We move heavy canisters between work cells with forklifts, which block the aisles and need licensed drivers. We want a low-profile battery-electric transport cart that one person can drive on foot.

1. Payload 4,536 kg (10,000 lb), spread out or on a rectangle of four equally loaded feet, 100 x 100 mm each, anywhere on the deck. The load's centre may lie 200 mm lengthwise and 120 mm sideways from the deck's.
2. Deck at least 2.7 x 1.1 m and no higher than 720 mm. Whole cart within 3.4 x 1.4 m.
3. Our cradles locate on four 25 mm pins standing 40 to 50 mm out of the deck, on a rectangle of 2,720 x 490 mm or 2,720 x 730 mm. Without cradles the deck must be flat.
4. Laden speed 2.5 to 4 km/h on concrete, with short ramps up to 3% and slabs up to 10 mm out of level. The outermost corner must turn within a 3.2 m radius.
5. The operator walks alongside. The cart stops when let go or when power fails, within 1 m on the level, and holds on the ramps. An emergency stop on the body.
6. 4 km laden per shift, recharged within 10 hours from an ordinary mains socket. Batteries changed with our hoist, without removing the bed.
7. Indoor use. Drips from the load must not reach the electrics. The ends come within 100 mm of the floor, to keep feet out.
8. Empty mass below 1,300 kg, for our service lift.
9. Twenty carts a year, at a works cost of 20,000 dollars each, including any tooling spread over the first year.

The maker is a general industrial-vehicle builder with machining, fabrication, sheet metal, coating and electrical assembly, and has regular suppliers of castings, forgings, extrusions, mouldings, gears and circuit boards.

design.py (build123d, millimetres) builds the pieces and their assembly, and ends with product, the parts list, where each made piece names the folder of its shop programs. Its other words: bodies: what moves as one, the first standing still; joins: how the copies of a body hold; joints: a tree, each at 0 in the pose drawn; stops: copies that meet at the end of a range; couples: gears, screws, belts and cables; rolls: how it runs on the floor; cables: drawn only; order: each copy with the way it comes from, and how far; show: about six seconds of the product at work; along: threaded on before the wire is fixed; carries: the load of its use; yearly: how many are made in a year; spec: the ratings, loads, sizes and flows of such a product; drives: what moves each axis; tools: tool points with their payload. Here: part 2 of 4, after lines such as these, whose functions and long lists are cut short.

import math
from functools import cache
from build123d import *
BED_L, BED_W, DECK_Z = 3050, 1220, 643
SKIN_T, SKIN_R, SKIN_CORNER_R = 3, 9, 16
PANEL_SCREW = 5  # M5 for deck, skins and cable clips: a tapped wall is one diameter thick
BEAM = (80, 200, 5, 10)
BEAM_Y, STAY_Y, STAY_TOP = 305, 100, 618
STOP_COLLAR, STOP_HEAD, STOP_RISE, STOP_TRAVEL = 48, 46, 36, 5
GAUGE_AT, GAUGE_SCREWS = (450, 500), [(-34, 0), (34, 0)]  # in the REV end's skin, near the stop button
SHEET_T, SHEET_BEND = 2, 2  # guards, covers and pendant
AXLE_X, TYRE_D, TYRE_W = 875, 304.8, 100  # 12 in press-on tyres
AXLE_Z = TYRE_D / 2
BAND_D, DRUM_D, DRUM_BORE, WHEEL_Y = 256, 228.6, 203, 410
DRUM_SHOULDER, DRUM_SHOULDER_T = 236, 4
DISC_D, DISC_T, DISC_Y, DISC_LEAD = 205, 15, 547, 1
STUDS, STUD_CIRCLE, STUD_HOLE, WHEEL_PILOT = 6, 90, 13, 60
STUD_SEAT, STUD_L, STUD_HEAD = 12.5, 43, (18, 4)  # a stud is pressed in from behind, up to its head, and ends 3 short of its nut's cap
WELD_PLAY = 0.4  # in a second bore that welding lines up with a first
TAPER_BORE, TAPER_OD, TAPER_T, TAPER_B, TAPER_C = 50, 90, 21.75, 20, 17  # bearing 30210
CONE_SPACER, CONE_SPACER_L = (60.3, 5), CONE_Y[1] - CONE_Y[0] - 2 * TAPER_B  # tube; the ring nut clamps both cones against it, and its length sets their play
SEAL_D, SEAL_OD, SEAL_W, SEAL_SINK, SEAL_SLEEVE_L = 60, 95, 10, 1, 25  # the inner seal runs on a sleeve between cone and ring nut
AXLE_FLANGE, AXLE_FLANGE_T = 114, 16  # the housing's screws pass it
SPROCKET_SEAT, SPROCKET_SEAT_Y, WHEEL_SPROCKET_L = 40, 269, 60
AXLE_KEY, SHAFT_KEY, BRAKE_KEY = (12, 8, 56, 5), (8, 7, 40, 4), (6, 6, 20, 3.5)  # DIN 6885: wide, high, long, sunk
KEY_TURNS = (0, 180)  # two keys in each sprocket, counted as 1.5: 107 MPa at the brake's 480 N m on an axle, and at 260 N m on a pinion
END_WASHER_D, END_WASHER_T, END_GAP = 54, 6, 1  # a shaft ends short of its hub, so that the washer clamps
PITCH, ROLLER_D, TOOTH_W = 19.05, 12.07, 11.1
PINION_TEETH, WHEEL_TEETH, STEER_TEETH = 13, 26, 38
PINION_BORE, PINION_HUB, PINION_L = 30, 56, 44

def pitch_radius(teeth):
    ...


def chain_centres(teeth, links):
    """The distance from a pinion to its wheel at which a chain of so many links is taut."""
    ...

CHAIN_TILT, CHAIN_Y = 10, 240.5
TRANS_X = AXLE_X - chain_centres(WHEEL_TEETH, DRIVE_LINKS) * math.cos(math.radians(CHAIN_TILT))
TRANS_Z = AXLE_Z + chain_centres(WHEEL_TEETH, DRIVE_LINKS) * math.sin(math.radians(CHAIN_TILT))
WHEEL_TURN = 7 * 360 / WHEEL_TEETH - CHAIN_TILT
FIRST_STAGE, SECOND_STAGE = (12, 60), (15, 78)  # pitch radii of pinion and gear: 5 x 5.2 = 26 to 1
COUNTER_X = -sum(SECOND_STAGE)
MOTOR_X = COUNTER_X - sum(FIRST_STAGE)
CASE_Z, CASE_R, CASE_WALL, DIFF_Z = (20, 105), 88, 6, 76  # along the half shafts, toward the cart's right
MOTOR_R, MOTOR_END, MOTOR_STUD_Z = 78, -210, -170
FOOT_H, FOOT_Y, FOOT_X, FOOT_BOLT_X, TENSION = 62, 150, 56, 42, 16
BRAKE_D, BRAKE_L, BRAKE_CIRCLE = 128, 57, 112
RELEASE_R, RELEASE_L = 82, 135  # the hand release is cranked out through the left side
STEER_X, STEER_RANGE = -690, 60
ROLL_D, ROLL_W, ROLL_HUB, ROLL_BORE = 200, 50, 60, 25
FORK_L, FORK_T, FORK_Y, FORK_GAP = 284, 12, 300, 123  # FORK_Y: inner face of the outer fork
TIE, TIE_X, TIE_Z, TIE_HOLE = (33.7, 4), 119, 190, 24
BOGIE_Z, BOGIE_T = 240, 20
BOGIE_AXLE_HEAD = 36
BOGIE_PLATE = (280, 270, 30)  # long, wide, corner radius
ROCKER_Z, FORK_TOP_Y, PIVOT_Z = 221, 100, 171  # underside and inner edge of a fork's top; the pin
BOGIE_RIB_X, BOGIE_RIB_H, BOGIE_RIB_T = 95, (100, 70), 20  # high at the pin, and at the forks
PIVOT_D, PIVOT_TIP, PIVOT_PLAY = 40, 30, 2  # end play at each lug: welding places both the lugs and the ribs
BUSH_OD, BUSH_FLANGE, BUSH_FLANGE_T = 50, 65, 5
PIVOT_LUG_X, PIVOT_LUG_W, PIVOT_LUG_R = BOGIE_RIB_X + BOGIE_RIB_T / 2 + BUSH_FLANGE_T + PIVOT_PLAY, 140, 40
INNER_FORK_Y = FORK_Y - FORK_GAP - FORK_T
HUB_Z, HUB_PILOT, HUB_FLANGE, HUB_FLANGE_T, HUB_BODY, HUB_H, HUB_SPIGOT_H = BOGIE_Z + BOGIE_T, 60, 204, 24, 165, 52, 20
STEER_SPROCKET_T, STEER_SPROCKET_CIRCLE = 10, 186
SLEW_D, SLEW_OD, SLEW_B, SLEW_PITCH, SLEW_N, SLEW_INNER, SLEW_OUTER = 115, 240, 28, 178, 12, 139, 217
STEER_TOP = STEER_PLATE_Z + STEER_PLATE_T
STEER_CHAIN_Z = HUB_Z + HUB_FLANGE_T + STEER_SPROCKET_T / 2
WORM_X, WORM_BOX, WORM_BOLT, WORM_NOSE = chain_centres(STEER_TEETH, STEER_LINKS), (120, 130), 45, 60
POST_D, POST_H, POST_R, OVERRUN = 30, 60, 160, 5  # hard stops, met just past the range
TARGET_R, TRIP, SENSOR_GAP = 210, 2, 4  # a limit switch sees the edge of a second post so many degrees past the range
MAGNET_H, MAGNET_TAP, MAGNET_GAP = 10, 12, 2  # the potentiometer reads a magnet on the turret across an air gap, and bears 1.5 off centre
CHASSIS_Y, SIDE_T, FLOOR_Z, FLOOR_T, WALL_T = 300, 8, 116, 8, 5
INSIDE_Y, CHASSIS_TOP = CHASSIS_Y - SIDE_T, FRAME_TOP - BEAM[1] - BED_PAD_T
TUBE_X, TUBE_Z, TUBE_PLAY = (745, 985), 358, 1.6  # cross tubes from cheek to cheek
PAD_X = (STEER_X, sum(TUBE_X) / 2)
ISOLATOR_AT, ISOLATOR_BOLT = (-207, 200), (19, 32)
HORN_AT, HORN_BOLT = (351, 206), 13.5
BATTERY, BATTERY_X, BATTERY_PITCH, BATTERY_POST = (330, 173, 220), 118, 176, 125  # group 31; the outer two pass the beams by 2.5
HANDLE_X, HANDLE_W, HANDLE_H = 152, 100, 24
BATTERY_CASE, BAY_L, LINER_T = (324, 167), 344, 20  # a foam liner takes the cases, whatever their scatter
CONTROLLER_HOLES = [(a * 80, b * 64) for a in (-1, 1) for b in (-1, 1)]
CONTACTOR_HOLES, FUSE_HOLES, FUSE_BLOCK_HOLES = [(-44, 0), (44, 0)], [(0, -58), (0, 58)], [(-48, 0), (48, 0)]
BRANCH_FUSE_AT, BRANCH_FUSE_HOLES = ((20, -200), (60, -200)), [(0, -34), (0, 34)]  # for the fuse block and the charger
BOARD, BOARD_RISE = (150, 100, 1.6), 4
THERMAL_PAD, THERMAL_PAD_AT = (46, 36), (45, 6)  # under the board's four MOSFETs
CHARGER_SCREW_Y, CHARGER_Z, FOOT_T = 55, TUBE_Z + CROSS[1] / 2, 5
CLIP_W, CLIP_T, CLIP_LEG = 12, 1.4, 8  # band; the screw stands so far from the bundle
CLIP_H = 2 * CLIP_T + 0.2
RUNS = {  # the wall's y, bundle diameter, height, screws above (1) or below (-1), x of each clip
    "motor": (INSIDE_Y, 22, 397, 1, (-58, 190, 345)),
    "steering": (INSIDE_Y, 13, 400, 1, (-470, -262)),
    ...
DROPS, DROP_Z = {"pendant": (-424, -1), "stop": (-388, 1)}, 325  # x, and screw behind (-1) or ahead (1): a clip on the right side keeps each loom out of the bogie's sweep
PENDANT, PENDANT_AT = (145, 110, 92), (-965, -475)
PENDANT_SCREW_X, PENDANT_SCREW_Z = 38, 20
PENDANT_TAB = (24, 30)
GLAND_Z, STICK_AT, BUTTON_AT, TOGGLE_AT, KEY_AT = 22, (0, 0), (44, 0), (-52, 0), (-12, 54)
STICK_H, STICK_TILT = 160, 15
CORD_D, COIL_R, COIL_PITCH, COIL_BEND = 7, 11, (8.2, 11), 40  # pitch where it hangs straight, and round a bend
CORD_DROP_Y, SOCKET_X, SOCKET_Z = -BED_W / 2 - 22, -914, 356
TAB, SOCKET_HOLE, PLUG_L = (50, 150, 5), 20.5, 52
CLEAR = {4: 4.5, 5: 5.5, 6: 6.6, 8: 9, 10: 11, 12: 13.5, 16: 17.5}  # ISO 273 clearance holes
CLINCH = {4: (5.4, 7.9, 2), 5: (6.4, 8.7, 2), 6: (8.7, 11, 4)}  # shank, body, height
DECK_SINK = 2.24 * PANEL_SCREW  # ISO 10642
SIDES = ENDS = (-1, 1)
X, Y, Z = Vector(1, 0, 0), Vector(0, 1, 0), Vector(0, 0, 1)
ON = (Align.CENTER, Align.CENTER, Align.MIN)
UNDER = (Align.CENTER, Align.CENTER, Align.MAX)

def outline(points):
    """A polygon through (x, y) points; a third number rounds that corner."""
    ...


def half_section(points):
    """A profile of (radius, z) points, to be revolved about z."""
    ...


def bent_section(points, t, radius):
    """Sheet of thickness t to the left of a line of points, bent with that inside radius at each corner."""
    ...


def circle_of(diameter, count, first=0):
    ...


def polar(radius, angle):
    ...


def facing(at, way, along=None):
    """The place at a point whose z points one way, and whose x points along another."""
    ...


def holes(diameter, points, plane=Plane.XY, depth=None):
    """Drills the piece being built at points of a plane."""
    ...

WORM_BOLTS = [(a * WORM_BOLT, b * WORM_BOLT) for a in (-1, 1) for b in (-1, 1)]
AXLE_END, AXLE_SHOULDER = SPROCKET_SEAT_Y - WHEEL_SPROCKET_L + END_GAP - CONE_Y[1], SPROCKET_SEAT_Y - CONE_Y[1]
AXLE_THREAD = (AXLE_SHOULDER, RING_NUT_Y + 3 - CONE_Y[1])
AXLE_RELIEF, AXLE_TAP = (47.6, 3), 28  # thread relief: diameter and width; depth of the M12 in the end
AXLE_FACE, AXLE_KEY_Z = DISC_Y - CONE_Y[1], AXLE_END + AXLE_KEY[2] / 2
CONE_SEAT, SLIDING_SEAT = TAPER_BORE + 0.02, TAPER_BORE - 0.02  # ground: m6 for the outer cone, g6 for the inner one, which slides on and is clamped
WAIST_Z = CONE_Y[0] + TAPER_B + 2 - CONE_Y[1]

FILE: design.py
AXLE_WAIST = [(SLIDING_SEAT / 2, WAIST_Z), (TAPER_BORE / 2 - 0.3, WAIST_Z + 2), (TAPER_BORE / 2 - 0.3, -TAPER_B - 4), (CONE_SEAT / 2, -TAPER_B - 2)]
AXLE_PROFILE = [(SPROCKET_SEAT / 2 - 1, AXLE_END), (SPROCKET_SEAT / 2 - 0.01, AXLE_END + 1), (SPROCKET_SEAT / 2 - 0.01, AXLE_SHOULDER),
                (TAPER_BORE / 2 - 1.2, AXLE_THREAD[0]), (TAPER_BORE / 2, AXLE_THREAD[0] + 1.2), (TAPER_BORE / 2, AXLE_THREAD[1] + 1), (SLIDING_SEAT / 2, AXLE_THREAD[1] + 2),
                *AXLE_WAIST, (CONE_SEAT / 2, 0, 1.2), (SEAL_D / 2 - 0.8, 0), (SEAL_D / 2, 2.5),
                (SEAL_D / 2, AXLE_FACE - AXLE_FLANGE_T, 3), (AXLE_FLANGE / 2 - 1, AXLE_FACE - AXLE_FLANGE_T), (AXLE_FLANGE / 2, AXLE_FACE - AXLE_FLANGE_T + 1)]
AXLE_HEAD_PROFILE = [(WHEEL_PILOT / 2 - 1.5, AXLE_FACE + DISC_T), (WHEEL_PILOT / 2 - 0.04, AXLE_FACE + DISC_T - 1.5), (WHEEL_PILOT / 2 - 0.04, AXLE_FACE), (AXLE_FLANGE / 2 - 1, AXLE_FACE), (AXLE_FLANGE / 2, AXLE_FACE - 1)]


def key_place(shaft, key, z):
    """The floor of a keyway on the +x side of a shaft along z."""
    return facing((shaft / 2 - key[3], 0, z), (1, 0, 0), (0, 0, 1))


def key_outline(key, square):
    """Form A, or form AB with its -x end square."""
    with BuildSketch() as plan:
        SlotOverall(key[2], key[0])
        if square:
            Rectangle(key[2] / 2, key[0], align=(Align.MAX, Align.CENTER))
    return plan.sketch


def keyway(shaft, key, z, open_end=False, turn=0):
    extrude(Rot(0, 0, turn) * key_place(shaft, key, z) * key_outline(key, open_end), key[1], mode=Mode.SUBTRACT)


@cache
def make_stub_axle():
    """z = 0 is the shoulder behind the outer cone."""
    with BuildPart() as axle:
        revolve(half_section([(0, AXLE_END), *AXLE_PROFILE, *AXLE_HEAD_PROFILE[::-1], (0, AXLE_FACE + DISC_T)]), Axis.Z)
        relief, (start, wide) = AXLE_RELIEF[0] / 2, (AXLE_THREAD[1], AXLE_RELIEF[1])
        revolve(half_section([(relief, start), (TAPER_BORE, start), (TAPER_BORE, start + wide), (relief, start + wide)]), Axis.Z, mode=Mode.SUBTRACT)
        holes(12, [(0, 0)], Plane.XY.offset(AXLE_END), AXLE_TAP)
        holes(STUD_SEAT, circle_of(STUD_CIRCLE, STUDS), Plane.XY.offset(AXLE_FACE), AXLE_FLANGE_T + 1)
        for turn in KEY_TURNS:
            keyway(SPROCKET_SEAT, AXLE_KEY, AXLE_KEY_Z, True, turn)
    return axle.part


@cache
def make_cone_spacer():
    """Its ends are ground to suit its hub, for 0.05 of end play."""
    with BuildPart() as spacer:
        Cylinder(CONE_SPACER[0] / 2, CONE_SPACER_L, align=ON)
        Hole(CONE_SPACER[0] / 2 - CONE_SPACER[1])
    return spacer.part


@cache
def make_end_washer():
    with BuildPart() as washer:
        Cylinder(END_WASHER_D / 2, END_WASHER_T, align=ON)
        Hole(CLEAR[12] / 2)
    return washer.part


DRUM_L = 2 * TYRE_W
DRUM_PROFILE = [(DRUM_D / 2 - 1, DRUM_L), (DRUM_D / 2 + 0.04, DRUM_L - 3), (DRUM_D / 2 + 0.04, 0), (DRUM_SHOULDER / 2, 0), (DRUM_SHOULDER / 2, -DRUM_SHOULDER_T)]
DRUM_SEAT = [(DISC_D / 2 + 2, DRUM_L), (DISC_D / 2 + 0.1, DRUM_L - 2), (DISC_D / 2 + 0.1, DISC_Y - WHEEL_Y), (DRUM_BORE / 2, DISC_Y - WHEEL_Y)]


@cache
def make_wheel_drum():
    """Seat for two press-on tyres of 9 in bore, with a shoulder to press them against."""
    with BuildPart() as drum:
        revolve(half_section([*DRUM_PROFILE[::-1], *DRUM_SEAT, (DRUM_BORE / 2, -DRUM_SHOULDER_T)]), Axis.Z)
    return drum.part


DISC_PROFILE = [(DISC_D / 2 - 2, DISC_T), (DISC_D / 2, DISC_T - 2), (DISC_D / 2, 0.5), (DISC_D / 2 - 0.5, 0)]


@cache
def make_wheel_disc():
    with BuildPart() as disc:
        revolve(half_section([*DISC_PROFILE, (WHEEL_PILOT / 2 + DISC_LEAD, 0), (WHEEL_PILOT / 2, DISC_LEAD), (WHEEL_PILOT / 2, DISC_T)]), Axis.Z)
        holes(STUD_HOLE, circle_of(STUD_CIRCLE, STUDS))
    return disc.part


FORK_OUTLINE = [(-FORK_L / 2, ROCKER_Z), (-FORK_L / 2, 98, 45), (0, 52, 160), (FORK_L / 2, 98, 45), (FORK_L / 2, ROCKER_Z)]


def fork(bore):
    with BuildPart() as plate:
        extrude(outline(FORK_OUTLINE), FORK_T)
        holes(bore, [(0, ROLL_D / 2)])
        holes(TIE_HOLE, [(e * TIE_X, TIE_Z) for e in ENDS])
    return plate.part


@cache
def make_outer_fork():
    return fork(ROLL_BORE)


@cache
def make_inner_fork():
    return fork(BOGIE_AXLE_HEAD)


@cache
def make_fork_tie():
    with BuildPart() as tie:
        Cylinder(TIE[0] / 2, FORK_GAP, align=ON)
        Hole(TIE[0] / 2 - TIE[1])
    return tie.part


@cache
def make_fork_top():
    """Spans a pair of forks, and runs on over the ribs."""
    x, inner = FORK_L / 2, BOGIE_RIB_X + BOGIE_RIB_T
    with BuildPart() as plate:
        half = [(inner, FORK_TOP_Y, 8), (x, INNER_FORK_Y - FORK_T, 8), (x, FORK_Y + FORK_T)]
        extrude(outline([*half, *[(-p[0], *p[1:]) for p in half[::-1]]]), FORK_T)
    return plate.part


@cache
def make_bogie_plate():
    x, y, corner, tail = BOGIE_PLATE[0] / 2, BOGIE_PLATE[1] / 2, BOGIE_PLATE[2], TARGET_R + POST_D
    with BuildPart() as plate:
        extrude(outline([(x, -y, corner), (x, y, corner), (-x, y, corner), (-x, 70, 20), (-tail, 26, 20), (-tail, -26, 20), (-x, -70, 20), (-x, -y, corner)]), BOGIE_T)
        Hole(HUB_PILOT / 2)
        holes(CLEAR[8], circle_of(SLEW_INNER, SLEW_N))
    return plate.part


@cache
def make_bogie_rib():
    """About the pin."""
    top, (middle, end) = ROCKER_Z - PIVOT_Z, BOGIE_RIB_H
    with BuildPart() as plate:
        half = [(BUSH_OD, top - middle, 40), (INNER_FORK_Y, top - end), (INNER_FORK_Y, top)]
        extrude(outline([*half, *[(-p[0], *p[1:]) for p in half[::-1]]]), BOGIE_RIB_T)
        Hole(BUSH_OD / 2)
    return plate.part


def pivot_lug(bore):
    """About the pin."""
    top, r = BOGIE_Z - PIVOT_Z, PIVOT_LUG_R
    with BuildPart() as lug:
        extrude(outline([(-PIVOT_LUG_W / 2, top), (-r, -r, r - 10), (r, -r, r - 10), (PIVOT_LUG_W / 2, top)]), BOGIE_T)
        Hole(bore / 2)
    return lug.part


@cache
def make_rear_lug():
    return pivot_lug(PIVOT_D)


@cache
def make_front_lug():
    return pivot_lug(PIVOT_TIP)


PIVOT_THREAD, PIVOT_TAIL = (BOGIE_T - 1, BOGIE_T + 32), -2 * PIVOT_LUG_X - BOGIE_T - 20
PIVOT_TOMMY_Z, PIVOT_R = PIVOT_TAIL + 10, PIVOT_D / 2 - 0.04
PIVOT_PROFILE = [(8.4, PIVOT_THREAD[1]), (10, PIVOT_THREAD[1] - 1.6), (10, PIVOT_THREAD[0]), (PIVOT_TIP / 2 - 1, PIVOT_THREAD[0]), (PIVOT_TIP / 2 - 0.04, PIVOT_THREAD[0] - 1),
                 (PIVOT_TIP / 2 - 0.04, 0), (PIVOT_R - 1, 0), (PIVOT_R, -2), (PIVOT_R, PIVOT_TAIL + 1), (PIVOT_R - 1, PIVOT_TAIL)]


@cache
def make_pivot_pin():
    """Its nut draws the shoulder, z = 0, against the front lug, and its tail slides in the rear one. A tommy bar holds it."""
    with BuildPart() as pin:
        revolve(half_section([(0, PIVOT_THREAD[1]), *PIVOT_PROFILE, (0, PIVOT_TAIL)]), Axis.Z)
        holes(TOMMY_D, [(0, PIVOT_TOMMY_Z)], Plane.YZ)
    return pin.part


@cache
def make_pivot_bush():
    """z = 0 is under its flange."""
    r = BUSH_OD / 2 + 0.02
    with BuildPart() as bush:
        revolve(half_section([(PIVOT_D / 2, -BOGIE_RIB_T), (r - 0.5, -BOGIE_RIB_T), (r, 1.5 - BOGIE_RIB_T), (r, 0), (BUSH_FLANGE / 2, 0), (BUSH_FLANGE / 2, BUSH_FLANGE_T), (PIVOT_D / 2, BUSH_FLANGE_T, 1)]), Axis.Z)
    return bush.part


BOGIE_AXLE_THREAD = (2 * ROLL_HUB + FORK_T - 1, 2 * ROLL_HUB + FORK_T + 30)
BOGIE_AXLE_TAIL, TOMMY_D, TOMMY_Z = -34, 8, -24
BOGIE_AXLE_PROFILE = [(8.4, BOGIE_AXLE_THREAD[1]), (10, BOGIE_AXLE_THREAD[1] - 1.6), (10, BOGIE_AXLE_THREAD[0]), (ROLL_BORE / 2 - 1, BOGIE_AXLE_THREAD[0]), (ROLL_BORE / 2 - 0.025, BOGIE_AXLE_THREAD[0] - 1),
                      (ROLL_BORE / 2 - 0.025, 0), (15, 0), ((BOGIE_AXLE_HEAD - WELD_PLAY) / 2, -2), ((BOGIE_AXLE_HEAD - WELD_PLAY) / 2, BOGIE_AXLE_TAIL + 1), (BOGIE_AXLE_HEAD / 2 - 1, BOGIE_AXLE_TAIL)]


@cache
def make_bogie_axle():
    """Its head slides in the inner fork, so the nut clamps both wheels' inner rings against the outer fork. A tommy bar holds it."""
    with BuildPart() as axle:
        revolve(half_section([(0, BOGIE_AXLE_THREAD[1]), *BOGIE_AXLE_PROFILE, (0, BOGIE_AXLE_TAIL)]), Axis.Z)
        holes(TOMMY_D, [(0, TOMMY_Z)], Plane.YZ)
    return axle.part


HUB_TOP = HUB_H + HUB_SPIGOT_H
HUB_PROFILE = [(SLEW_D / 2 - 1, HUB_TOP), (SLEW_D / 2 - 0.03, HUB_TOP - 1), (SLEW_D / 2 - 0.03, HUB_H), (HUB_BODY / 2 - 1, HUB_H), (HUB_BODY / 2, HUB_H - 1), (HUB_BODY / 2, HUB_FLANGE_T),
               (HUB_FLANGE / 2 - 1, HUB_FLANGE_T), (HUB_FLANGE / 2, HUB_FLANGE_T - 1)]
HUB_FOOT_PROFILE = [(HUB_PILOT / 2 - 1, -12), (HUB_PILOT / 2 - 0.025, -11), (HUB_PILOT / 2 - 0.025, 0), (HUB_FLANGE / 2 - 1, 0), (HUB_FLANGE / 2, 1)]
STEER_SPROCKET_SCREWS = circle_of(STEER_SPROCKET_CIRCLE, SLEW_N, 180 / SLEW_N)


@cache
def make_turret_hub():
    with BuildPart() as hub:
        revolve(half_section([(0, HUB_TOP), *HUB_PROFILE, *HUB_FOOT_PROFILE[::-1], (0, HUB_FOOT_PROFILE[0][1])]), Axis.Z)
        holes(CLEAR[8], circle_of(SLEW_INNER, SLEW_N))
        holes(8, STEER_SPROCKET_SCREWS)
        holes(8, [(0, 0)], Plane.XY.offset(HUB_TOP), MAGNET_TAP)
    return hub.part


def tip_radius(teeth):
    return pitch_radius(teeth) + 0.22 * PITCH


def tooth_gaps(teeth):
    """ISO 606 tooth gaps, one of them on +x."""
    seat, flank, half = 0.505 * ROLLER_D + 0.05, 0.12 * ROLLER_D * (teeth + 2), math.radians(65 - 45 / teeth)
    pitch, out = pitch_radius(teeth), tip_radius(teeth) + 0.3
    way = Vector(-math.cos(half), math.sin(half))
    start, centre = Vector(pitch, 0) + way * seat, Vector(pitch, 0) + way * (seat + flank)
    tip = centre.normalized().rotate(Axis.Z, -math.degrees(math.acos((centre.length ** 2 + out ** 2 - flank ** 2) / (2 * centre.length * out)))) * out
    mid = centre + (start + tip - centre * 2).normalized() * flank
    with BuildSketch() as gap:
        with BuildLine():
            ThreePointArc((start.X, start.Y), (pitch - seat, 0), (start.X, -start.Y))
            for s in SIDES:
                ThreePointArc(*[(p.X, s * p.Y) for p in (start, mid, tip)])
            Polyline((tip.X, -tip.Y), (out + 1, -tip.Y), (out + 1, tip.Y), (tip.X, tip.Y))
        make_face()
    with BuildSketch() as gaps:
        with PolarLocations(0, teeth):
            add(gap.sketch)
    return gaps.sketch


@cache
def make_steering_sprocket():
    with BuildPart() as sprocket:
        Cylinder(tip_radius(STEER_TEETH), STEER_SPROCKET_T, align=ON)
        extrude(tooth_gaps(STEER_TEETH), STEER_SPROCKET_T, mode=Mode.SUBTRACT)
        Hole(HUB_BODY / 2 + 0.15)
        holes(CLEAR[8], STEER_SPROCKET_SCREWS)
    return sprocket.part


# ================================================================ pendant
@cache
def make_pendant_cover():
    long, wide, high = PENDANT
    with BuildPart() as cover:
        line = [(wide / 2, SHEET_T), (wide / 2, high), (-wide / 2, high), (-wide / 2, SHEET_T)]
        extrude(Plane.YZ * bent_section(line, SHEET_T, SHEET_BEND), long / 2, both=True)
        for diameter, at in ((40.5, STICK_AT), (22.3, BUTTON_AT), (12.2, TOGGLE_AT)):
            holes(diameter, [at])
        holes(CLEAR[4], [(e * PENDANT_SCREW_X, PENDANT_SCREW_Z) for e in ENDS], Plane.XZ)
        holes(16.2, [(0, GLAND_Z)], Plane.XZ.offset(wide / 2), 2 * SHEET_T)
    return cover.part


@cache
def make_pendant_base():
    long, inside, high = PENDANT[0], PENDANT[1] / 2 - SHEET_T, PENDANT[2] - SHEET_T - 1
    tab_w, tab_h = PENDANT_TAB
    with BuildPart() as base:
        extrude(Plane.XZ * bent_section([(-long / 2, high), (-long / 2, 0), (long / 2, 0), (long / 2, high)], SHEET_T, SHEET_BEND), inside - 0.4, both=True)
        with BuildSketch():
            with GridLocations(2 * PENDANT_SCREW_X, 2 * inside, 2, 2):
                RectangleRounded(tab_w + 5, 12, 1)  # bend reliefs
        extrude(amount=SHEET_T, mode=Mode.SUBTRACT)
        for e in ENDS:
            tabs = bent_section([(-inside, tab_h), (-inside, 0), (inside, 0), (inside, tab_h)], SHEET_T, SHEET_BEND)
            extrude(Plane.YZ.offset(e * PENDANT_SCREW_X) * tabs, tab_w / 2, both=True)
        holes(CLINCH[4][0], [(e * PENDANT_SCREW_X, PENDANT_SCREW_Z) for e in ENDS], Plane.XZ)
        holes(16.2, [KEY_AT], Plane.YZ.offset(long / 2), 2 * SHEET_T)
    return base.part


# ================================================================ bought: fasteners
HEXAGON = {4: (7, 2.8, 3.2), 6: (10, 4, 5.2), 8: (13, 5.3, 6.8), 10: (16, 6.4, 8.4), 12: (18, 7.5, 10.8), 16: (24, 10, 14.8), 20: (30, 12.5, 18)}  # across flats, head, nut
CAP_HEAD = {4: (7, 3), 5: (8.5, 4), 6: (10, 5), 8: (13, 6), 12: (18, 10)}  # diameter, key
BUTTON_HEAD = {4: (7.6, 2.2, 2.5), 5: (9.5, 2.75, 3), 6: (10.5, 3.3, 4)}  # diameter, height, key


def hexagon(flats, low, high, mode=Mode.ADD):
    with BuildSketch() as section:
        RegularPolygon(flats / 2, 6, major_radius=False)
    extrude(Plane.XY.offset(low) * section.sketch, high - low, mode=mode)


def shank(d, length):
    return [(0, -length), (d / 2 - 0.6, -length), (d / 2, 0.6 - length)]


@cache
def make_cap_screw(d, length):
    head, key = CAP_HEAD[d]
    with BuildPart() as screw:
        revolve(half_section([*shank(d, length), (d / 2, 0), (head / 2, 0), (head / 2, 0.9 * d), (head / 2 - 0.1 * d, d), (0, d)]), Axis.Z)
        hexagon(key, 0.45 * d, d, Mode.SUBTRACT)
    return screw.part


@cache
def make_button_screw(d, length):
    head, high, key = BUTTON_HEAD[d]
    with BuildPart() as screw:
        revolve(half_section([*shank(d, length), (d / 2, 0), (head / 2, 0), (head / 2, 0.15 * high), (0.42 * head, 0.6 * high), (0.24 * head, high), (0, high)]), Axis.Z)
        hexagon(key, 0.4 * high, high, Mode.SUBTRACT)
    return screw.part


@cache
def make_deck_screw():
    with BuildPart() as screw:
        revolve(half_section([*shank(PANEL_SCREW, 12), (PANEL_SCREW / 2, (PANEL_SCREW - DECK_SINK) / 2), (DECK_SINK / 2, 0), (0, 0)]), Axis.Z)
        hexagon(3, -2.2, 0, Mode.SUBTRACT)
    return screw.part


@cache
def make_bolt(d, length):
    with BuildPart() as bolt:
        revolve(half_section([*shank(d, length), (d / 2, 0), (0, 0)]), Axis.Z)
        hexagon(HEXAGON[d][0], 0, HEXAGON[d][1])
    return bolt.part


@cache
def make_rod(d, length):
    with BuildPart() as rod:
        revolve(half_section([*shank(d, length), (d / 2, 0), (0, 0)]), Axis.Z)
    return rod.part


def make_nut(d):
    return make_panel_nut(d, HEXAGON[d][0], HEXAGON[d][2])


@cache
def make_nyloc(d, high):
    flats, _, nut = HEXAGON[d]
    with BuildPart() as part:
        hexagon(flats, 0, nut)
        revolve(half_section([(0, nut), (0.47 * flats, nut), (0.4 * flats, high), (0, high)]), Axis.Z)
        Hole(d / 2)
    return part.part


@cache
def make_wheel_nut():
    with BuildPart() as nut:
        hexagon(18, 0, 9.6)
        revolve(half_section([(0, 9.6), (8.55, 9.6), (8.55, 24, 8), (0, 24)]), Axis.Z)
        Cylinder(6, 15, align=ON, mode=Mode.SUBTRACT)
    return nut.part


@cache
def make_wheel_stud():
    """z = 0 is under its head. The knurl is drawn as it lies in its hole."""
    (head, high), knurl = STUD_HEAD, STUD_SEAT / 2 + 0.02
    with BuildPart() as stud:
        revolve(half_section([(0, -high), (head / 2, -high, 1.5), (head / 2, 0), (knurl, 0), (knurl, 12), (6, 13), (6, STUD_L - 1), (5, STUD_L), (0, STUD_L)]), Axis.Z)
    return stud.part


@cache
def make_grease_nipple():
    with BuildPart() as nipple:
        revolve(half_section([*shank(6, 5.5), (3, 3), (2.2, 5), (2.2, 6), (3.25, 7.5), (2, 10), (0, 10)]), Axis.Z)
        hexagon(7, 0, 3)
    return nipple.part


@cache
def make_ring(bore, outside, high):
    """Washers and spacers."""
    with BuildPart() as ring:
        Cylinder(outside / 2, high, align=ON)
        Hole(bore / 2)
    return ring.part


@cache
def make_clinch_nut(d):
    neck, body, high = CLINCH[d]
    with BuildPart() as nut:
        Cylinder(body / 2, high, align=ON)
        Cylinder(neck / 2, 0.9, align=UNDER)
        Hole(d / 2)
    return nut.part


@cache
def make_panel_nut(d, flats, high):
    with BuildPart() as nut:
        hexagon(flats, 0, high)
        Hole(d / 2)
    return nut.part


@cache
def make_slotted_nut(d, outside, high):
    with BuildPart() as nut:
        Cylinder(outside / 2, high, align=ON)
        Hole(d / 2)
        with PolarLocations(outside / 2, 4):
            Box(0.07 * outside, 0.1 * outside, high, align=ON, mode=Mode.SUBTRACT)
    return nut.part


@cache
def make_key(key, square=False):
    with BuildPart() as part:
        extrude(key_outline(key, square), key[1])
    return part.part


@cache
def make_cable_clip(d):
    """The bundle runs along y, and the screw stands toward +x."""
    r, screw = d / 2 + CLIP_T, d / 2 + CLIP_LEG
    with BuildPart() as clip:
        with BuildSketch(Plane.XZ):
            with Locations((0, r)):
                Circle(r)
            Rectangle(screw + CLIP_W / 2, CLIP_H, align=(Align.MIN, Align.MIN))
            with Locations((0, r)):
                Circle(d / 2, mode=Mode.SUBTRACT)
        extrude(amount=CLIP_W / 2, both=True)
        fillet(clip.edges().filter_by(Axis.Z).group_by(Axis.X)[-1], 0.4 * CLIP_W)
        holes(5.3, [(screw, 0)])
    return clip.part


EARTH_LUG_T, EARTH_LUG_L = 0.8, 22


@cache
def make_earth_lug():
    with BuildPart() as lug:
        with BuildSketch():
            Circle(6)
            Rectangle(EARTH_LUG_L - 6, 4.5, align=(Align.MIN, Align.CENTER))
        extrude(amount=EARTH_LUG_T)
        Hole(3.2)
        with Locations(facing((EARTH_LUG_L, 0, 2.6), -X)):
            Cylinder(2.5, 10, align=ON)
    return lug.part


CUP_ANGLE, ROLLER_LEAN, APEX, ROLLER_AT, ROLLERS = 16, 14.12, -128, 143.5, 20  # bearing 30210


@cache
def make_bearing_cup():
    slope = math.tan(math.radians(CUP_ANGLE))
    with BuildPart() as cup:
        revolve(half_section([(0.04 - APEX * slope, 0), (TAPER_OD / 2, 0, 1.5), (TAPER_OD / 2, TAPER_C), (0.04 + (TAPER_C - APEX) * slope, TAPER_C)]), Axis.Z)
    return cup.part


@cache
def make_bearing_cone():
    """Inner ring and rollers; it shares its origin with the cup."""
    taper = math.radians(CUP_ANGLE - ROLLER_LEAN)
    slope, long = math.tan(math.radians(ROLLER_LEAN) - taper), 0.68 * TAPER_B
    low, high = TAPER_T - 0.87 * TAPER_B, TAPER_T - 0.19 * TAPER_B
    r_low, r_high = (low - APEX) * slope + 0.2, (high - APEX) * slope + 0.2
    with BuildPart() as cone:
        revolve(half_section([(TAPER_BORE / 2, TAPER_T - TAPER_B), (r_low + 1.1, TAPER_T - TAPER_B), (r_low + 1.1, low), (r_low, low), (r_high, high), (r_high + 3.3, high),
                              (r_high + 3.3, TAPER_T), (TAPER_BORE / 2, TAPER_T, 1.5)]), Axis.Z)
        with Locations(*[Rot(0, 0, 360 * k / ROLLERS) * Pos(0, 0, APEX) * Rot(0, ROLLER_LEAN, 0) * Pos(0, 0, ROLLER_AT) for k in range(ROLLERS)]):
            Cone((ROLLER_AT - long / 2) * math.tan(taper), (ROLLER_AT + long / 2) * math.tan(taper), long)
    return cone.part


@cache
def make_seal():
    """DIN 3760 lip seal, open toward +z. The outer one faces the grease; the inner one faces away, and lets surplus grease out into the chain guard."""
    r, out = SEAL_D / 2, SEAL_OD / 2
    with BuildPart() as seal:
        revolve(half_section([(r + 2.2, 0), (out - 0.7, 0), (out, 1), (out, SEAL_W), (out - 3, SEAL_W), (out - 3, 2.8), (r + 3.6, 2.8), (r + 3.6, 9.5), (r + 2.3, 9.5), (r, 7.2), (r + 2, 2.8)]), Axis.Z)
    return seal.part


@cache
def make_slewing_outer_ring():
    p, h, c = SLEW_PITCH / 2 + 0.25, 7.9, SLEW_B / 2
    with BuildPart() as ring:
        revolve(half_section([(p, 0), (SLEW_OD / 2, 0, 1), (SLEW_OD / 2, SLEW_B, 1), (p, SLEW_B), (p, c + h), (p + h, c), (p, c - h)]), Axis.Z)
        holes(CLEAR[8], circle_of(SLEW_OUTER, SLEW_N))
        holes(14, circle_of(SLEW_OUTER, SLEW_N), depth=8.6)
    return ring.part


@cache
def make_slewing_inner_ring():
    """The row of crossed rollers is the ridge on this ring."""
    p, h, c = SLEW_PITCH / 2, 7.9, SLEW_B / 2
    with BuildPart() as ring:
        revolve(half_section([(SLEW_D / 2, 0, 1), (p - 0.25, 0), (p - 0.25, c - h), (p, c - h), (p + h, c), (p, c + h), (p - 0.25, c + h), (p - 0.25, SLEW_B), (SLEW_D / 2, SLEW_B, 1)]), Axis.Z)
        holes(8, circle_of(SLEW_INNER, SLEW_N))
    return ring.part


@cache
def make_tyre():
    with BuildPart() as tyre:
        revolve(half_section([(BAND_D / 2, 0), (TYRE_D / 2, 5, 10), (TYRE_D / 2, TYRE_W - 5, 10), (BAND_D / 2, TYRE_W)]), Axis.Z)
    return tyre.part


@cache
def make_tyre_band():
    """Rolled steel. It is ordered with its bore 0.4 under the drum's seat, and drawn nearly as stretched on it."""
    bore, edge = DRUM_D / 2, BAND_D / 2
    with BuildPart() as band:
        revolve(half_section([(bore, 0, 1.5), (edge, 0), (edge, TYRE_W), (bore, TYRE_W, 1.5)]), Axis.Z)
    return band.part


ROLL_RIM, ROLL_SEAT, ROLL_BEARING_W = 178, 52, 15


@cache
def make_bogie_wheel_centre():
    with BuildPart() as centre:
        with Locations((0, 0, ROLL_HUB / 2)):
            Cylinder(ROLL_RIM / 2, ROLL_W)
            Cylinder(ROLL_RIM / 2 - 7, ROLL_W, mode=Mode.SUBTRACT)
            Cylinder(ROLL_RIM / 2 - 6, 7)
            Cylinder(31, ROLL_HUB - 1)
            Cylinder(ROLL_SEAT / 2 - 2, ROLL_HUB, mode=Mode.SUBTRACT)
        for z in (0, ROLL_HUB):
            holes(ROLL_SEAT + 0.06, [(0, 0)], Plane.XY.offset(z), ROLL_BEARING_W + 0.5)
    return centre.part


@cache
def make_bogie_wheel_tread():
    low, high = (ROLL_HUB - ROLL_W) / 2, (ROLL_HUB + ROLL_W) / 2
    with BuildPart() as tread:
        revolve(half_section([(ROLL_RIM / 2, low), (ROLL_D / 2, low, 3), (ROLL_D / 2, high, 3), (ROLL_RIM / 2, high)]), Axis.Z)
    return tread.part

@cache
def make_bogie_wheel_bearings():
    """Two shielded bearings and the spacer between their inner rings."""
    with BuildPart() as bearings:
        Cylinder(ROLL_BORE / 2 + 2.5, ROLL_HUB, align=ON)
        with Locations((0, 0, 0.5 + ROLL_BEARING_W / 2), (0, 0, ROLL_HUB - 0.5 - ROLL_BEARING_W / 2)):
            Cylinder(ROLL_SEAT / 2, ROLL_BEARING_W - 0.1)
        Hole(ROLL_BORE / 2)
    return bearings.part


def hub_sprocket(teeth, bore, hub, ends, key):
    """Teeth centred on z = 0, a hub between two heights, and a keyway and a tooth gap toward +x."""
    tip, side, (low, high) = tip_radius(teeth), TOOTH_W / 2, ends
    revolve(half_section([(bore / 2, -side), (tip - 9, -side), (tip, 2.4 - side), (tip, side - 2.4), (tip - 9, side), (bore / 2, side)]), Axis.Z)
    revolve(half_section([(bore / 2, low), (hub / 2, low), (hub / 2, high), (bore / 2, high)]), Axis.Z)
    extrude(tooth_gaps(teeth), side, both=True, mode=Mode.SUBTRACT)
    with Locations(*[Rot(0, 0, turn) for turn in KEY_TURNS]):
        Box(bore / 2 + key[1] - key[3] + 0.3, key[0], 3 * (high - low), align=(Align.MIN, Align.CENTER, Align.CENTER), mode=Mode.SUBTRACT)


@cache
def make_pinion():
    with BuildPart() as sprocket:
        hub_sprocket(PINION_TEETH, PINION_BORE, PINION_HUB, (-TOOTH_W / 2, PINION_L - TOOTH_W / 2), SHAFT_KEY)
    return sprocket.part


@cache
def make_wheel_sprocket():
    with BuildPart() as sprocket:
        hub_sprocket(WHEEL_TEETH, SPROCKET_SEAT, 76, (SPROCKET_SEAT_Y - WHEEL_SPROCKET_L - CHAIN_Y, SPROCKET_SEAT_Y - CHAIN_Y), AXLE_KEY)
    return sprocket.part


@cache
def make_chain(teeth, links):
    """Round a pinion at the origin and its wheel on +x, with a roller at each far end."""
    small, large, centres = pitch_radius(PINION_TEETH), pitch_radius(teeth), chain_centres(teeth, links)
    lean = math.degrees(math.asin((large - small) / centres))
    wrap, run = teeth * (90 + lean) / 360, centres * math.cos(math.radians(lean)) / PITCH  # in pitches
    upper = []
    for k in range(links // 2 + 1):
        if k < wrap + run:
            on_wheel = Vector(centres, 0) + Vector(*polar(large, min(k, wrap) * 360 / teeth))
            upper.append(on_wheel - Vector(*polar(max(k - wrap, 0) * PITCH, lean)))
        else:
            upper.append(Vector(*polar(small, 180 - (links / 2 - k) * 360 / PINION_TEETH)))
    pins = upper + [Vector(p.X, -p.Y) for p in upper[-2:0:-1]]
    places = [Location((a + b) / 2, math.degrees(math.atan2(b.Y - a.Y, b.X - a.X))) for a, b in zip(pins, pins[1:] + pins[:1])]
    with BuildPart() as chain:
        with Locations(*pins):
            Cylinder(ROLLER_D / 2, 12)
        for z, high, plates in ((6.8, 16.1, places[::2]), (8.75, 14.6, places[1::2])):  # inner and outer plates
            with BuildSketch(Plane.XY.offset(z), Plane.XY.offset(-z)):
                with Locations(*plates):
                    SlotCenterToCenter(PITCH, high)
            extrude(amount=1, both=True)
        with Locations(*pins):
            Cylinder(2.86, 22.7)
    return chain.part


# ================================================================ bought: transaxle, brake and steering gearmotor
AXLE_TUBE_END, SHAFT_R = 200, 17.5
SHAFT_END, SHAFT_TAP = END_GAP - TOOTH_W / 2, 24  # from a pinion's teeth; depth of the M12 in the end
SHAFT_KEY_Z = SHAFT_END + SHAFT_KEY[2] / 2


@cache
def make_transaxle_case():
    """About the half shafts' axis: x forward, y up, z to the cart's right."""
    low, high = CASE_Z
    with BuildPart() as case:
        for grow, start, depth in ((0, low, high - low), (8, 58, 8)):  # shell and joint flange
            with BuildSketch(Plane.XY.offset(start)):
                with Locations((MOTOR_X / 2, 0)):
                    SlotCenterToCenter(-MOTOR_X, 2 * (CASE_R + grow))
            extrude(amount=depth)
        revolve(half_section([(0, -AXLE_TUBE_END), (27, -AXLE_TUBE_END), (27, -100), (42, low), (42, high), (27, 135), (27, AXLE_TUBE_END), (0, AXLE_TUBE_END)]), Axis.Z)
        for s in SIDES:
            extrude(Plane.XY.offset(s * FOOT_Y) * outline([(-22, 0), (22, 0), (FOOT_X, 36), (FOOT_X, FOOT_H), (-FOOT_X, FOOT_H), (-FOOT_X, 36)]), 20, both=True)
        extrude(Plane.YZ * outline([(0, -130), (40, -130), (75, low), (-75, low), (-26, -130)]), 3, both=True)  # rib along the long tube
        with Locations((COUNTER_X, 0, high)):
            Cylinder(20, 10, align=ON)
        with BuildSketch(Plane.XY.offset(low + CASE_WALL)):
            with Locations((MOTOR_X / 2, 0)):
                SlotCenterToCenter(-MOTOR_X, 2 * (CASE_R - CASE_WALL))
        extrude(amount=high - low - 2 * CASE_WALL, mode=Mode.SUBTRACT)
        Hole(SHAFT_R + 0.05)
        for x, radius, start, end in ((0, 22.05, 14, 110), (COUNTER_X, 10.05, 22, 110), (MOTOR_X, 13, low, 30)):
            with Locations((x, 0, start)):
                Cylinder(radius, end - start, align=ON, mode=Mode.SUBTRACT)
        holes(10, [(e * FOOT_BOLT_X, s * FOOT_Y) for e in ENDS for s in SIDES], Plane.XZ.offset(-FOOT_H), 22)
    return case.part


@cache
def make_differential():
    """Carrier with the ring gear, cross pin and planet bevels."""
    ring = SECOND_STAGE[1] - 0.2
    with BuildPart() as carrier:
        revolve(half_section([(SHAFT_R + 0.05, 14.1), (22, 14.1), (22, DIFF_Z - 22), (42, DIFF_Z - 22), (42, DIFF_Z - 10), (ring, DIFF_Z - 10), (ring, DIFF_Z + 10), (42, DIFF_Z + 10), (42, DIFF_Z + 22), (22, DIFF_Z + 22),
                              (22, 109.9), (SHAFT_R + 0.05, 109.9), (SHAFT_R + 0.05, DIFF_Z + 15.1), (36, DIFF_Z + 15.1), (36, DIFF_Z - 15.1), (SHAFT_R + 0.05, DIFF_Z - 15.1)]), Axis.Z)
        with Locations(*[facing((0, 0, DIFF_Z), (0, s, 0)) * Pos(0, 0, 21) for s in SIDES]):
            Cone(6, 14, 9, align=ON)
        with Locations((0, 0, DIFF_Z)):
            Cylinder(4, 78, rotation=(90, 0, 0))
    return carrier.part


@cache
def make_countershaft():
    """First gear and second pinion."""
    gear, pinion = FIRST_STAGE[1] - 0.2, SECOND_STAGE[0] - 0.2
    with BuildPart() as shaft:
        revolve(half_section([(0, 22.1), (10, 22.1), (10, 32), (gear, 32), (gear, 50), (12, 50), (12, 64), (pinion, 64), (pinion, 88), (10, 88), (10, 109.9), (0, 109.9)]), Axis.Z)
    return shaft.part


def output_shaft(length, gear):
    """From a pinion's teeth at z = 0 into its gearbox, where it ends in a gear of that profile."""
    end, shoulder = SHAFT_END, PINION_L - TOOTH_W / 2
    with BuildPart() as shaft:
        revolve(half_section([(0, end), (PINION_BORE / 2 - 1, end), (PINION_BORE / 2, end + 1), (PINION_BORE / 2, shoulder), (SHAFT_R, shoulder), *[(r, length + z) for r, z in gear], (0, length)]), Axis.Z)
        for turn in KEY_TURNS:
            keyway(PINION_BORE, SHAFT_KEY, SHAFT_KEY_Z, True, turn)
        holes(12, [(0, 0)], Plane.XY.offset(end), SHAFT_TAP)
    return shaft.part


@cache
def make_half_shaft(side):
    return output_shaft(CHAIN_Y + side * DIFF_Z - 5, [(SHAFT_R, -10), (29, -10), (20, -2), (10, -2), (10, 0)])


@cache
def make_motor_stator():
    """Frame, magnets and end bells, about the motor's axis, with two M8 studs on top."""
    with BuildPart() as motor:
        revolve(half_section([(10.05, CASE_Z[0]), (MOTOR_R, CASE_Z[0]), (MOTOR_R, 0), (MOTOR_R - 3, 0), (MOTOR_R - 3, -150), (MOTOR_R, -150), (MOTOR_R, MOTOR_END, 4), (10.05, MOTOR_END), (10.05, -192),
                              (66, -192), (66, -140), (48, -140), (48, -10), (66, -10), (66, 6), (10.05, 6)]), Axis.Z)
        with Locations(*[facing((e * 25, 70, MOTOR_STUD_Z), (0, 1, 0)) for e in ENDS]):
            Cylinder(10, 12, align=ON)
            Cylinder(4, 26, align=ON)
        holes(6, circle_of(BRAKE_CIRCLE, 3, 30), Plane.XY.offset(MOTOR_END), 14)
    return motor.part


BRAKE_KEY_Z = MOTOR_END - 20


@cache
def make_motor_armature():
    """Shaft, core, commutator and first pinion."""
    pinion, tail = FIRST_STAGE[0] - 0.2, MOTOR_END - 34
    with BuildPart() as armature:
        revolve(half_section([(0, tail), (9.5, tail), (10, tail + 0.5), (10, -191.9), (14, -191.9), (14, -186), (26, -186), (26, -152), (40, -148), (47, -138), (47, -12), (38, 0), (14, 0), (14, 5.9), (10, 5.9),
                              (10, 30), (pinion, 30), (pinion, 52), (0, 52)]), Axis.Z)
        keyway(20, BRAKE_KEY, BRAKE_KEY_Z)
    return armature.part


def release_handle():
    with BuildPart() as handle:
        revolve(half_section([(0, 30), (5, 30), (5, RELEASE_L - 35), (9, RELEASE_L - 30), (9, RELEASE_L, 4), (0, RELEASE_L)]), Axis.Z)
    return handle.part


@cache
def make_brake_body():
    """Flange, spacers, armature plate, coil body and hand release, from the motor's end along z."""
    with BuildPart() as brake:
        revolve(half_section([(20, 0), (BRAKE_D / 2, 0), (BRAKE_D / 2, 9), (20, 9)]), Axis.Z)
        revolve(half_section([(20, 18.2), (BRAKE_D / 2, 18.2), (BRAKE_D / 2, 25), (BRAKE_D / 2 - 2, 25), (BRAKE_D / 2 - 2, 26), (BRAKE_D / 2, 26), (BRAKE_D / 2, BRAKE_L, 2), (20, BRAKE_L)]), Axis.Z)
        with Locations(*circle_of(BRAKE_CIRCLE, 3, -30)):
            Cylinder(6, 20, align=ON)
        with Locations(facing((0, -60, 36), (0, -1, 0))):
            Cylinder(4, RELEASE_R - 60, align=ON)
        with Locations((0, -RELEASE_R, 0)):
            add(release_handle())
        holes(CLEAR[6], circle_of(BRAKE_CIRCLE, 3, -30))
    return brake.part


@cache
def make_brake_disc():
    with BuildPart() as disc:
        revolve(half_section([(10, 9.1), (48, 9.1), (48, 18.1), (17, 18.1), (17, 30), (10, 30)]), Axis.Z)
        Box(12.8, BRAKE_KEY[0], 70, align=(Align.MIN, Align.CENTER, Align.CENTER), mode=Mode.SUBTRACT)
    return disc.part


WORM_H, WORM_OFFSET, WORM_NOSE_L = 104, 63, 26
LIMITER_SPRING, LIMITER_NUT = (30.5, 63, 8), (30, 45, 10)  # bore, outside, high
LIMITER_Z = WORM_H + 1
WORM_SHAFT_TOP = LIMITER_Z + LIMITER_SPRING[2] + LIMITER_NUT[2] + 4


@cache
def make_gearmotor():
    """Worm box on z = 0 with its bearing nose downward, and the motor along y."""
    with BuildPart() as unit:
        with BuildSketch():
            RectangleRounded(*WORM_BOX, 18)
        extrude(amount=WORM_H)
        Cylinder(WORM_NOSE / 2, WORM_NOSE_L, align=UNDER)
        with Locations(facing((WORM_OFFSET, -65, WORM_H / 2), (0, 1, 0))):
            Cylinder(36, 140, align=ON)
            with Locations((0, 0, 140)):
                Cylinder(46, 165, align=ON)
        with Locations((WORM_OFFSET, 200, WORM_H / 2 + 42)):
            Box(40, 44, 24, align=ON)  # terminal box
        revolve(half_section([(0, -WORM_NOSE_L), (SHAFT_R + 0.05, -WORM_NOSE_L), (SHAFT_R + 0.05, 39.9), (50, 39.9), (50, 64.1), (SHAFT_R + 0.05, 64.1), (SHAFT_R + 0.05, WORM_H), (0, WORM_H)]), Axis.Z, mode=Mode.SUBTRACT)
        holes(8, WORM_BOLTS, depth=18)
    return unit.part


@cache
def make_gearmotor_shaft():
    """The worm wheel is not keyed: it sits between two friction cones, which the nut and disc springs on top draw together."""
    profile = [(SHAFT_R, 40), (49, 40), (49, 64), (SHAFT_R, 64), (SHAFT_R, LIMITER_Z), (LIMITER_NUT[0] / 2, LIMITER_Z), (LIMITER_NUT[0] / 2, WORM_SHAFT_TOP)]
    return output_shaft(STEER_TOP + WORM_SHAFT_TOP - STEER_CHAIN_Z, [(r, z - WORM_SHAFT_TOP) for r, z in profile])


@cache
def make_limiter_springs():
    """Two disc springs, rim to rim, as the nut has set them."""
    r, out, high, t = LIMITER_SPRING[0] / 2, LIMITER_SPRING[1] / 2, LIMITER_SPRING[2], 3.5
    with BuildPart() as springs:
        revolve(half_section([(r, 0), (r + 2, 0), (out, high / 2 - t), (out, high / 2 + t), (r + 2, high), (r, high), (r, high - t), (out - 2, high / 2), (r, t)]), Axis.Z)
    return springs.part


def studs(points, z, high):
    """Terminal studs, each with its nut and cable lug."""
    with Locations(*[(x, y, z) for x, y in points]):
        Cylinder(4, high, align=ON)
        Cylinder(9, high - 5, align=ON)


@cache
def make_battery():
    long, wide, high = BATTERY
    with BuildPart() as battery:
        with BuildSketch():
            RectangleRounded(*BATTERY_CASE, 8)
        extrude(amount=high - 25)
        with BuildSketch(Plane.XY.offset(high - 25)):
            RectangleRounded(long, wide, 8)
        extrude(amount=25)
        with Locations(*[(e * 62, 0, high) for e in ENDS]):
            Box(70, 100, 5, align=ON)  # vent caps
        studs([(e * BATTERY_POST, 0) for e in ENDS], high, 20)
        for e in ENDS:  # lifting handles
            with BuildSketch(Plane.YZ.offset(e * HANDLE_X)):
                with Locations((0, high)):
                    RectangleRounded(HANDLE_W, 2 * HANDLE_H, 10)
                    RectangleRounded(HANDLE_W - 16, 2 * HANDLE_H - 14, 3, mode=Mode.SUBTRACT)
            extrude(amount=5, both=True)
    return battery.part


@cache
def make_terminal_boot():
    """Stretched 4% over a post's lug; the cable leaves toward +x."""
    with BuildPart() as boot:
        revolve(half_section([(8.65, 0), (12, 0), (12, 24, 3), (0, 24), (0, 21), (8.65, 21)]), Axis.Z)
        Box(13, 10.5, 13.5, align=(Align.MIN, Align.CENTER, Align.MIN), mode=Mode.SUBTRACT)
    return boot.part


@cache
def make_thermal_pad():
    """As squeezed between board and heat plate."""
    with BuildPart() as pad:
        Box(*THERMAL_PAD, BOARD_RISE, align=ON)
    return pad.part


def mounting_foot(long, wide, screws):
    with BuildSketch() as foot:
        RectangleRounded(long, wide, 4)
    extrude(foot.sketch, FOOT_T)
    holes(CLEAR[5], screws)


CONTROLLER_STUDS, CONTROLLER_H = [(62, y) for y in (-48, -16, 16, 48)], 62  # B+, B-, M1, M2


@cache
def make_controller():
    with BuildPart() as unit:
        mounting_foot(178, 146, CONTROLLER_HOLES)
        with BuildSketch(Plane.XY.offset(FOOT_T)):
            RectangleRounded(146, 116, 8)
        extrude(amount=CONTROLLER_H - FOOT_T)
        studs(CONTROLLER_STUDS, CONTROLLER_H, 16)
        with Locations((-55, 0, CONTROLLER_H)):
            Box(18, 80, 12, align=ON)  # keyed logic plug
    return unit.part


CONTACTOR_STUDS, CONTACTOR_H = [(-18, 0), (18, 0)], 85


@cache
def make_contactor():
    with BuildPart() as unit:
        mounting_foot(104, 44, CONTACTOR_HOLES)
        Cylinder(24, 55, align=ON)
        with Locations((0, 0, 55)):
            Box(64, 50, CONTACTOR_H - 55, align=ON)
        studs(CONTACTOR_STUDS, CONTACTOR_H, 15)
    return unit.part


FUSE_STUDS, FUSE_H = [(0, -35), (0, 35)], 22


@cache
def make_main_fuse():
    with BuildPart() as unit:
        mounting_foot(36, 134, FUSE_HOLES)
        Box(32, 96, FUSE_H, align=ON)
        Box(22, 32, FUSE_H + 10, align=ON)
        studs(FUSE_STUDS, FUSE_H, 18)
    return unit.part


BRANCH_FUSE_STUDS, BRANCH_FUSE_H = [(0, -15), (0, 15)], 26


@cache
def make_branch_fuse():
    with BuildPart() as unit:
        mounting_foot(24, 82, BRANCH_FUSE_HOLES)
        Box(22, 52, BRANCH_FUSE_H - 10, align=ON)
        with Locations(*BRANCH_FUSE_STUDS):
            Cylinder(5, BRANCH_FUSE_H, align=ON)
    return unit.part


@cache
def make_fuse_block():
    with BuildPart() as unit:
        mounting_foot(112, 40, FUSE_BLOCK_HOLES)
        Box(80, 40, 22, align=ON)
        with GridLocations(18, 0, 4, 1):
            Box(6, 19, 32, align=ON)
    return unit.part


CHARGER = (206, 150, 70)


@cache
def make_charger():
    with BuildPart() as unit:
        with BuildSketch():
            RectangleRounded(TUBE_X[1] - TUBE_X[0] + 26, CHARGER[1], 6)
        extrude(amount=FOOT_T)
        Box(*CHARGER, align=ON)
        with Locations((0, 0, CHARGER[2])):
            with GridLocations(0, 20, 1, 8):
                Box(CHARGER[0], 4, 14, align=ON)
        holes(CLEAR[PANEL_SCREW], [(x - PAD_X[1], s * CHARGER_SCREW_Y) for x in TUBE_X for s in SIDES])
    return unit.part


ISOLATOR_STUD, ISOLATOR_DEEP = (15, 5), 62


@cache
def make_isolator():
    """Behind the side plate, whose inner face is z = 0."""
    with BuildPart() as unit:
        with Locations((0, 7)):
            Box(58, 72, ISOLATOR_DEEP - 17, align=UNDER)
        Cylinder(12, SIDE_T + 4, align=ON)
        with Locations(*[(e * ISOLATOR_STUD[0], ISOLATOR_STUD[1]) for e in ENDS]):
            Cylinder(5, ISOLATOR_DEEP, align=UNDER)
        holes(12.1, [(0, 0)], depth=20)
        holes(6, [(e * ISOLATOR_BOLT[0], ISOLATOR_BOLT[1]) for e in ENDS], depth=14)
    return unit.part


@cache
def make_isolator_key():
    with BuildPart() as key:
        revolve(half_section([(0, -19.9), (6, -19.9), (6, SIDE_T + 4.1), (20, SIDE_T + 4.1), (20, 34, 6), (0, 34)]), Axis.Z)
        with BuildSketch(Plane.XY.offset(24)):
            with Locations((-7, -14)):
                SlotOverall(62, 13, rotation=90)
        extrude(amount=20)
    return key.part


@cache
def make_horn():
    with BuildPart() as horn:
        Box(48, 22, 14, align=ON)
        revolve(half_section([(0, 14), (36, 14), (36, 24), (14, 32), (0, 32)]), Axis.Z)
        holes(8, [(e * HORN_BOLT, 0) for e in ENDS], depth=12)
    return horn.part


GAUGE_T, GAUGE_TABS, GAUGE_DEEP = 4, [(-12, 0), (12, 0)], 42


@cache
def make_gauge():
    with BuildPart() as gauge:
        with BuildSketch():
            RectangleRounded(82, 60, 8)
        extrude(amount=GAUGE_T)
        Cylinder(26, GAUGE_DEEP - 8, align=UNDER)
        with Locations(*GAUGE_TABS):
            Box(6.3, 0.8, GAUGE_DEEP, align=UNDER)
        holes(46, [(0, 0)], Plane.XY.offset(GAUGE_T), 1.5)
        holes(CLEAR[4], GAUGE_SCREWS)
    return gauge.part


@cache
def make_panel_barrel(bezel, rise, thread, deep, bore=0, bore_deep=0):
    """A round panel part: bezel on z = 0, threaded barrel behind it, and a bore for what moves in it."""
    with BuildPart() as part:
        revolve(half_section([(0, -deep), (thread / 2, -deep), (thread / 2, 0), (bezel / 2, 0), (bezel / 2, rise, min(rise / 2, 2)), (0, rise)]), Axis.Z)
        if bore:
            holes(bore, [(0, 0)], Plane.XY.offset(rise), bore_deep)
    return part.part


@cache
def make_stop_head():
    with BuildPart() as head:
        revolve(half_section([(0, 2), (9, 2), (9, STOP_RISE - 14), (STOP_HEAD / 2, STOP_RISE - 14, 1.5), (STOP_HEAD / 2, STOP_RISE, 9), (0, STOP_RISE)]), Axis.Z)
    return head.part


@cache
def make_stop_contacts():
    with BuildPart() as contacts:
        Box(29.5, 29.5, 6, align=UNDER)
        with GridLocations(0, 10, 1, 2):
            Box(38, 9.7, 34, align=UNDER)
    return contacts.part


@cache
def make_socket():
    with BuildPart() as socket:
        revolve(half_section([(0, -22), (10, -22), (10, 0), (14, 0), (14, 3), (10, 3), (10, 13), (8, 13), (8, 5), (0, 5)]), Axis.Z)
    return socket.part


@cache
def make_plug(cord):
    """Its clamp takes a cord of that diameter."""
    r = cord / 2
    body = max(11, r + 5)
    with BuildPart() as plug:
        revolve(half_section([(10, 3), (13.5, 3), (13.5, 20), (body, 20), (body, 40), (r + 3, PLUG_L), (r, PLUG_L), (r, PLUG_L - 15), (0, PLUG_L - 15), (0, 13.2), (10, 13.2)]), Axis.Z)
    return plug.part


@cache
def make_limit_switch():
    with BuildPart() as sensor:
        Cylinder(9, 60, align=ON)
        Cylinder(6, 72, align=ON)
    return sensor.part


POT_BUSH_L = STEER_TOP + SKIN_T - HUB_Z - HUB_TOP - MAGNET_H - MAGNET_GAP


@cache
def make_potentiometer():
    with BuildPart() as body:
        Cylinder(11, 15, align=ON)
        Cylinder(5, POT_BUSH_L, align=UNDER)
    return body.part


@cache
def make_sensor_magnet():
    """A screw with the magnet in its head."""
    with BuildPart() as magnet:
        revolve(half_section([*shank(8, MAGNET_TAP - 3), (4, 0), (0, 0)]), Axis.Z)
        hexagon(13, 0, MAGNET_H)
    return magnet.part


@cache
def make_joystick_base():
    with BuildPart() as base:
        add(make_panel_barrel(46, 2, 40, 55))
        Sphere(16.1, mode=Mode.SUBTRACT)
    return base.part


@cache
def make_joystick():
    """Ball, boot and grip."""
    with BuildPart() as stick:
        revolve(half_section([(0, 6), (14, 7), (17, 11, 2), (16, 22), (11, 44), (11, 52), (18.5, 58, 3), (19, 85), (21.5, 135), (21, STICK_H, 10), (0, STICK_H)]), Axis.Z)
        Sphere(16)
    return stick.part


@cache
def make_toggle_body():
    with BuildPart() as body:
        Box(16, 28, 20, align=UNDER)
        Cylinder(6, 9, align=ON)
        with Locations((0, 0, 9)):
            Sphere(3.6, mode=Mode.SUBTRACT)
    return body.part


@cache
def make_toggle_lever():
    with BuildPart() as lever:
        revolve(half_section([(0, 0), (1.6, 0), (2.6, 21, 2), (0, 21)]), Axis.Z)
        Sphere(3.5)
    return lever.part


@cache
def make_button_cap():
    with BuildPart() as cap:
        revolve(half_section([(0, -6), (7, -6), (7, 5), (19, 5), (19, 10, 3), (0, 10)]), Axis.Z)
    return cap.part


@cache
def make_switch_key():
    with BuildPart() as key:
        Cylinder(5, 10, align=UNDER)
        extrude(Plane.XZ * outline([(-3.5, 0), (3.5, 0), (3.5, 4), (10, 8, 2), (10, 20, 6), (-10, 20, 6), (-10, 8, 2), (-3.5, 4)]), 1, both=True)
        holes(4, [(0, 15)], Plane.XZ)
    return key.part


GLAND_L = 25


@cache
def make_gland():
    with BuildPart() as gland:
        revolve(half_section([(0, -8), (8, -8), (8, 6), (10.5, 6), (10.5, 19), (7.5, GLAND_L), (0, GLAND_L)]), Axis.Z)
        hexagon(19, 0, 3.5)
        Hole(CORD_D / 2 - 0.2)  # jaws drawn shut on the cord
    return gland.part


GLAND_AT = Vector(PENDANT_AT[0], PENDANT_AT[1] - PENDANT[1] / 2, DECK_Z + GLAND_Z)
TAB_Y = -BEAM_Y - BEAM[0] / 2 - TAB[2]


@cache
def make_coiled_cord():
    """From the pendant's gland, its origin, over the deck's edge and under the skirt into the plug."""
    start, drop = Vector(0, -GLAND_L - 2, 0), CORD_DROP_Y - GLAND_AT.Y
    socket = Vector(SOCKET_X, TAB_Y, SOCKET_Z) - GLAND_AT
    end = Vector(socket.X, drop + 110, socket.Z)
    with BuildLine() as spine:
        FilletPolyline(start, (32, drop, 0), (socket.X, drop, socket.Z), end, radius=COIL_BEND)
    stations, done, path = [], 0, spine.wire()
    for edge in path.order_edges():
        steps = round(12 * edge.length / COIL_PITCH[edge.geom_type == GeomType.CIRCLE])
        stations += [(done + edge.length * k / steps) / path.length for k in range(steps)]
        done += edge.length
    coil = []
    for k, at in enumerate(stations):
        way = path % at
        across = (Vector(1, 0, 0) - way * way.X).normalized()
        coil.append(path @ at + across.rotate(Axis((0, 0, 0), way), 30 * k) * COIL_R)
    ways = [None, *[(b - a).normalized() for a, b in zip(coil, coil[2:])]]
    knots = range(24, len(coil) - 24, 6)  # every half turn
    with BuildPart() as cord:
        with BuildLine(mode=Mode.PRIVATE) as line:
            Line((0, 0, 0), start)
            Spline(start, coil[knots[0]], tangents=(-Y, ways[knots[0]]), tangent_scalars=(1.2, 1.2))
            for a, b in zip(knots, knots[1:]):
                Spline(*coil[a:b + 1], tangents=(ways[a], ways[b]), tangent_scalars=(1, 1))
            Spline(coil[knots[-1]], end, tangents=(ways[knots[-1]], Y), tangent_scalars=(1.2, 1.2))
            Line(end, socket - Y * (PLUG_L - 14))
        with BuildSketch(Plane.XZ):
            Circle(CORD_D / 2)
        sweep(path=Wire(line.edges()), clean=False)
    return cord.part


# ================================================================ where each copy stands
FLIP, ACROSS, STANDING = Rot(180, 0, 0), Rot(0, 0, 90), Rot(0, -90, 0)
CORNERS = [(e, s) for e in ENDS for s in SIDES]


def half_turn(s):
    """Turns what is drawn for +x or +y round to the other end or side."""
    return Rot(0, 0, 90 - 90 * s)


def upright(x, s, outer, t):
    """A plate drawn in x and z, with its outer face that far to side s."""
    return facing((x, outer if s > 0 else t - outer, 0), -Y, X)


def crosswise(x, z):
    """A plate drawn in y and z."""
    return facing((x, 0, z), X, Y)


def on_axle(s, y, way=1, turn=WHEEL_TURN):
    """On the drive axle, y out on side s, pointing out (1) or in (-1)."""
    return facing((AXLE_X, s * y, AXLE_Z), Y * s * way, X.rotate(Axis.Y, -turn))


def on_side(s, y, at, way=1):
    return facing((at[0], s * y, at[1]), Y * s * way, X)


def spread(place, points):
    return [place * Pos(*p) for p in points]


def drop_clip(run):
    x, way = DROPS[run]
    return facing((x, -INSIDE_Y, DROP_Z), Y, X * way)


def clips(*runs):
    return [facing((x, wall, z), Y * -math.copysign(1, wall), Z * way) for wall, _, z, way, places in map(RUNS.get, runs) for x in places]


STEER = Pos(STEER_X, 0, 0)
TRANSAXLE = facing((TRANS_X, 0, TRANS_Z), -Y, X)
MOTOR = TRANSAXLE * Pos(MOTOR_X, 0, 0)
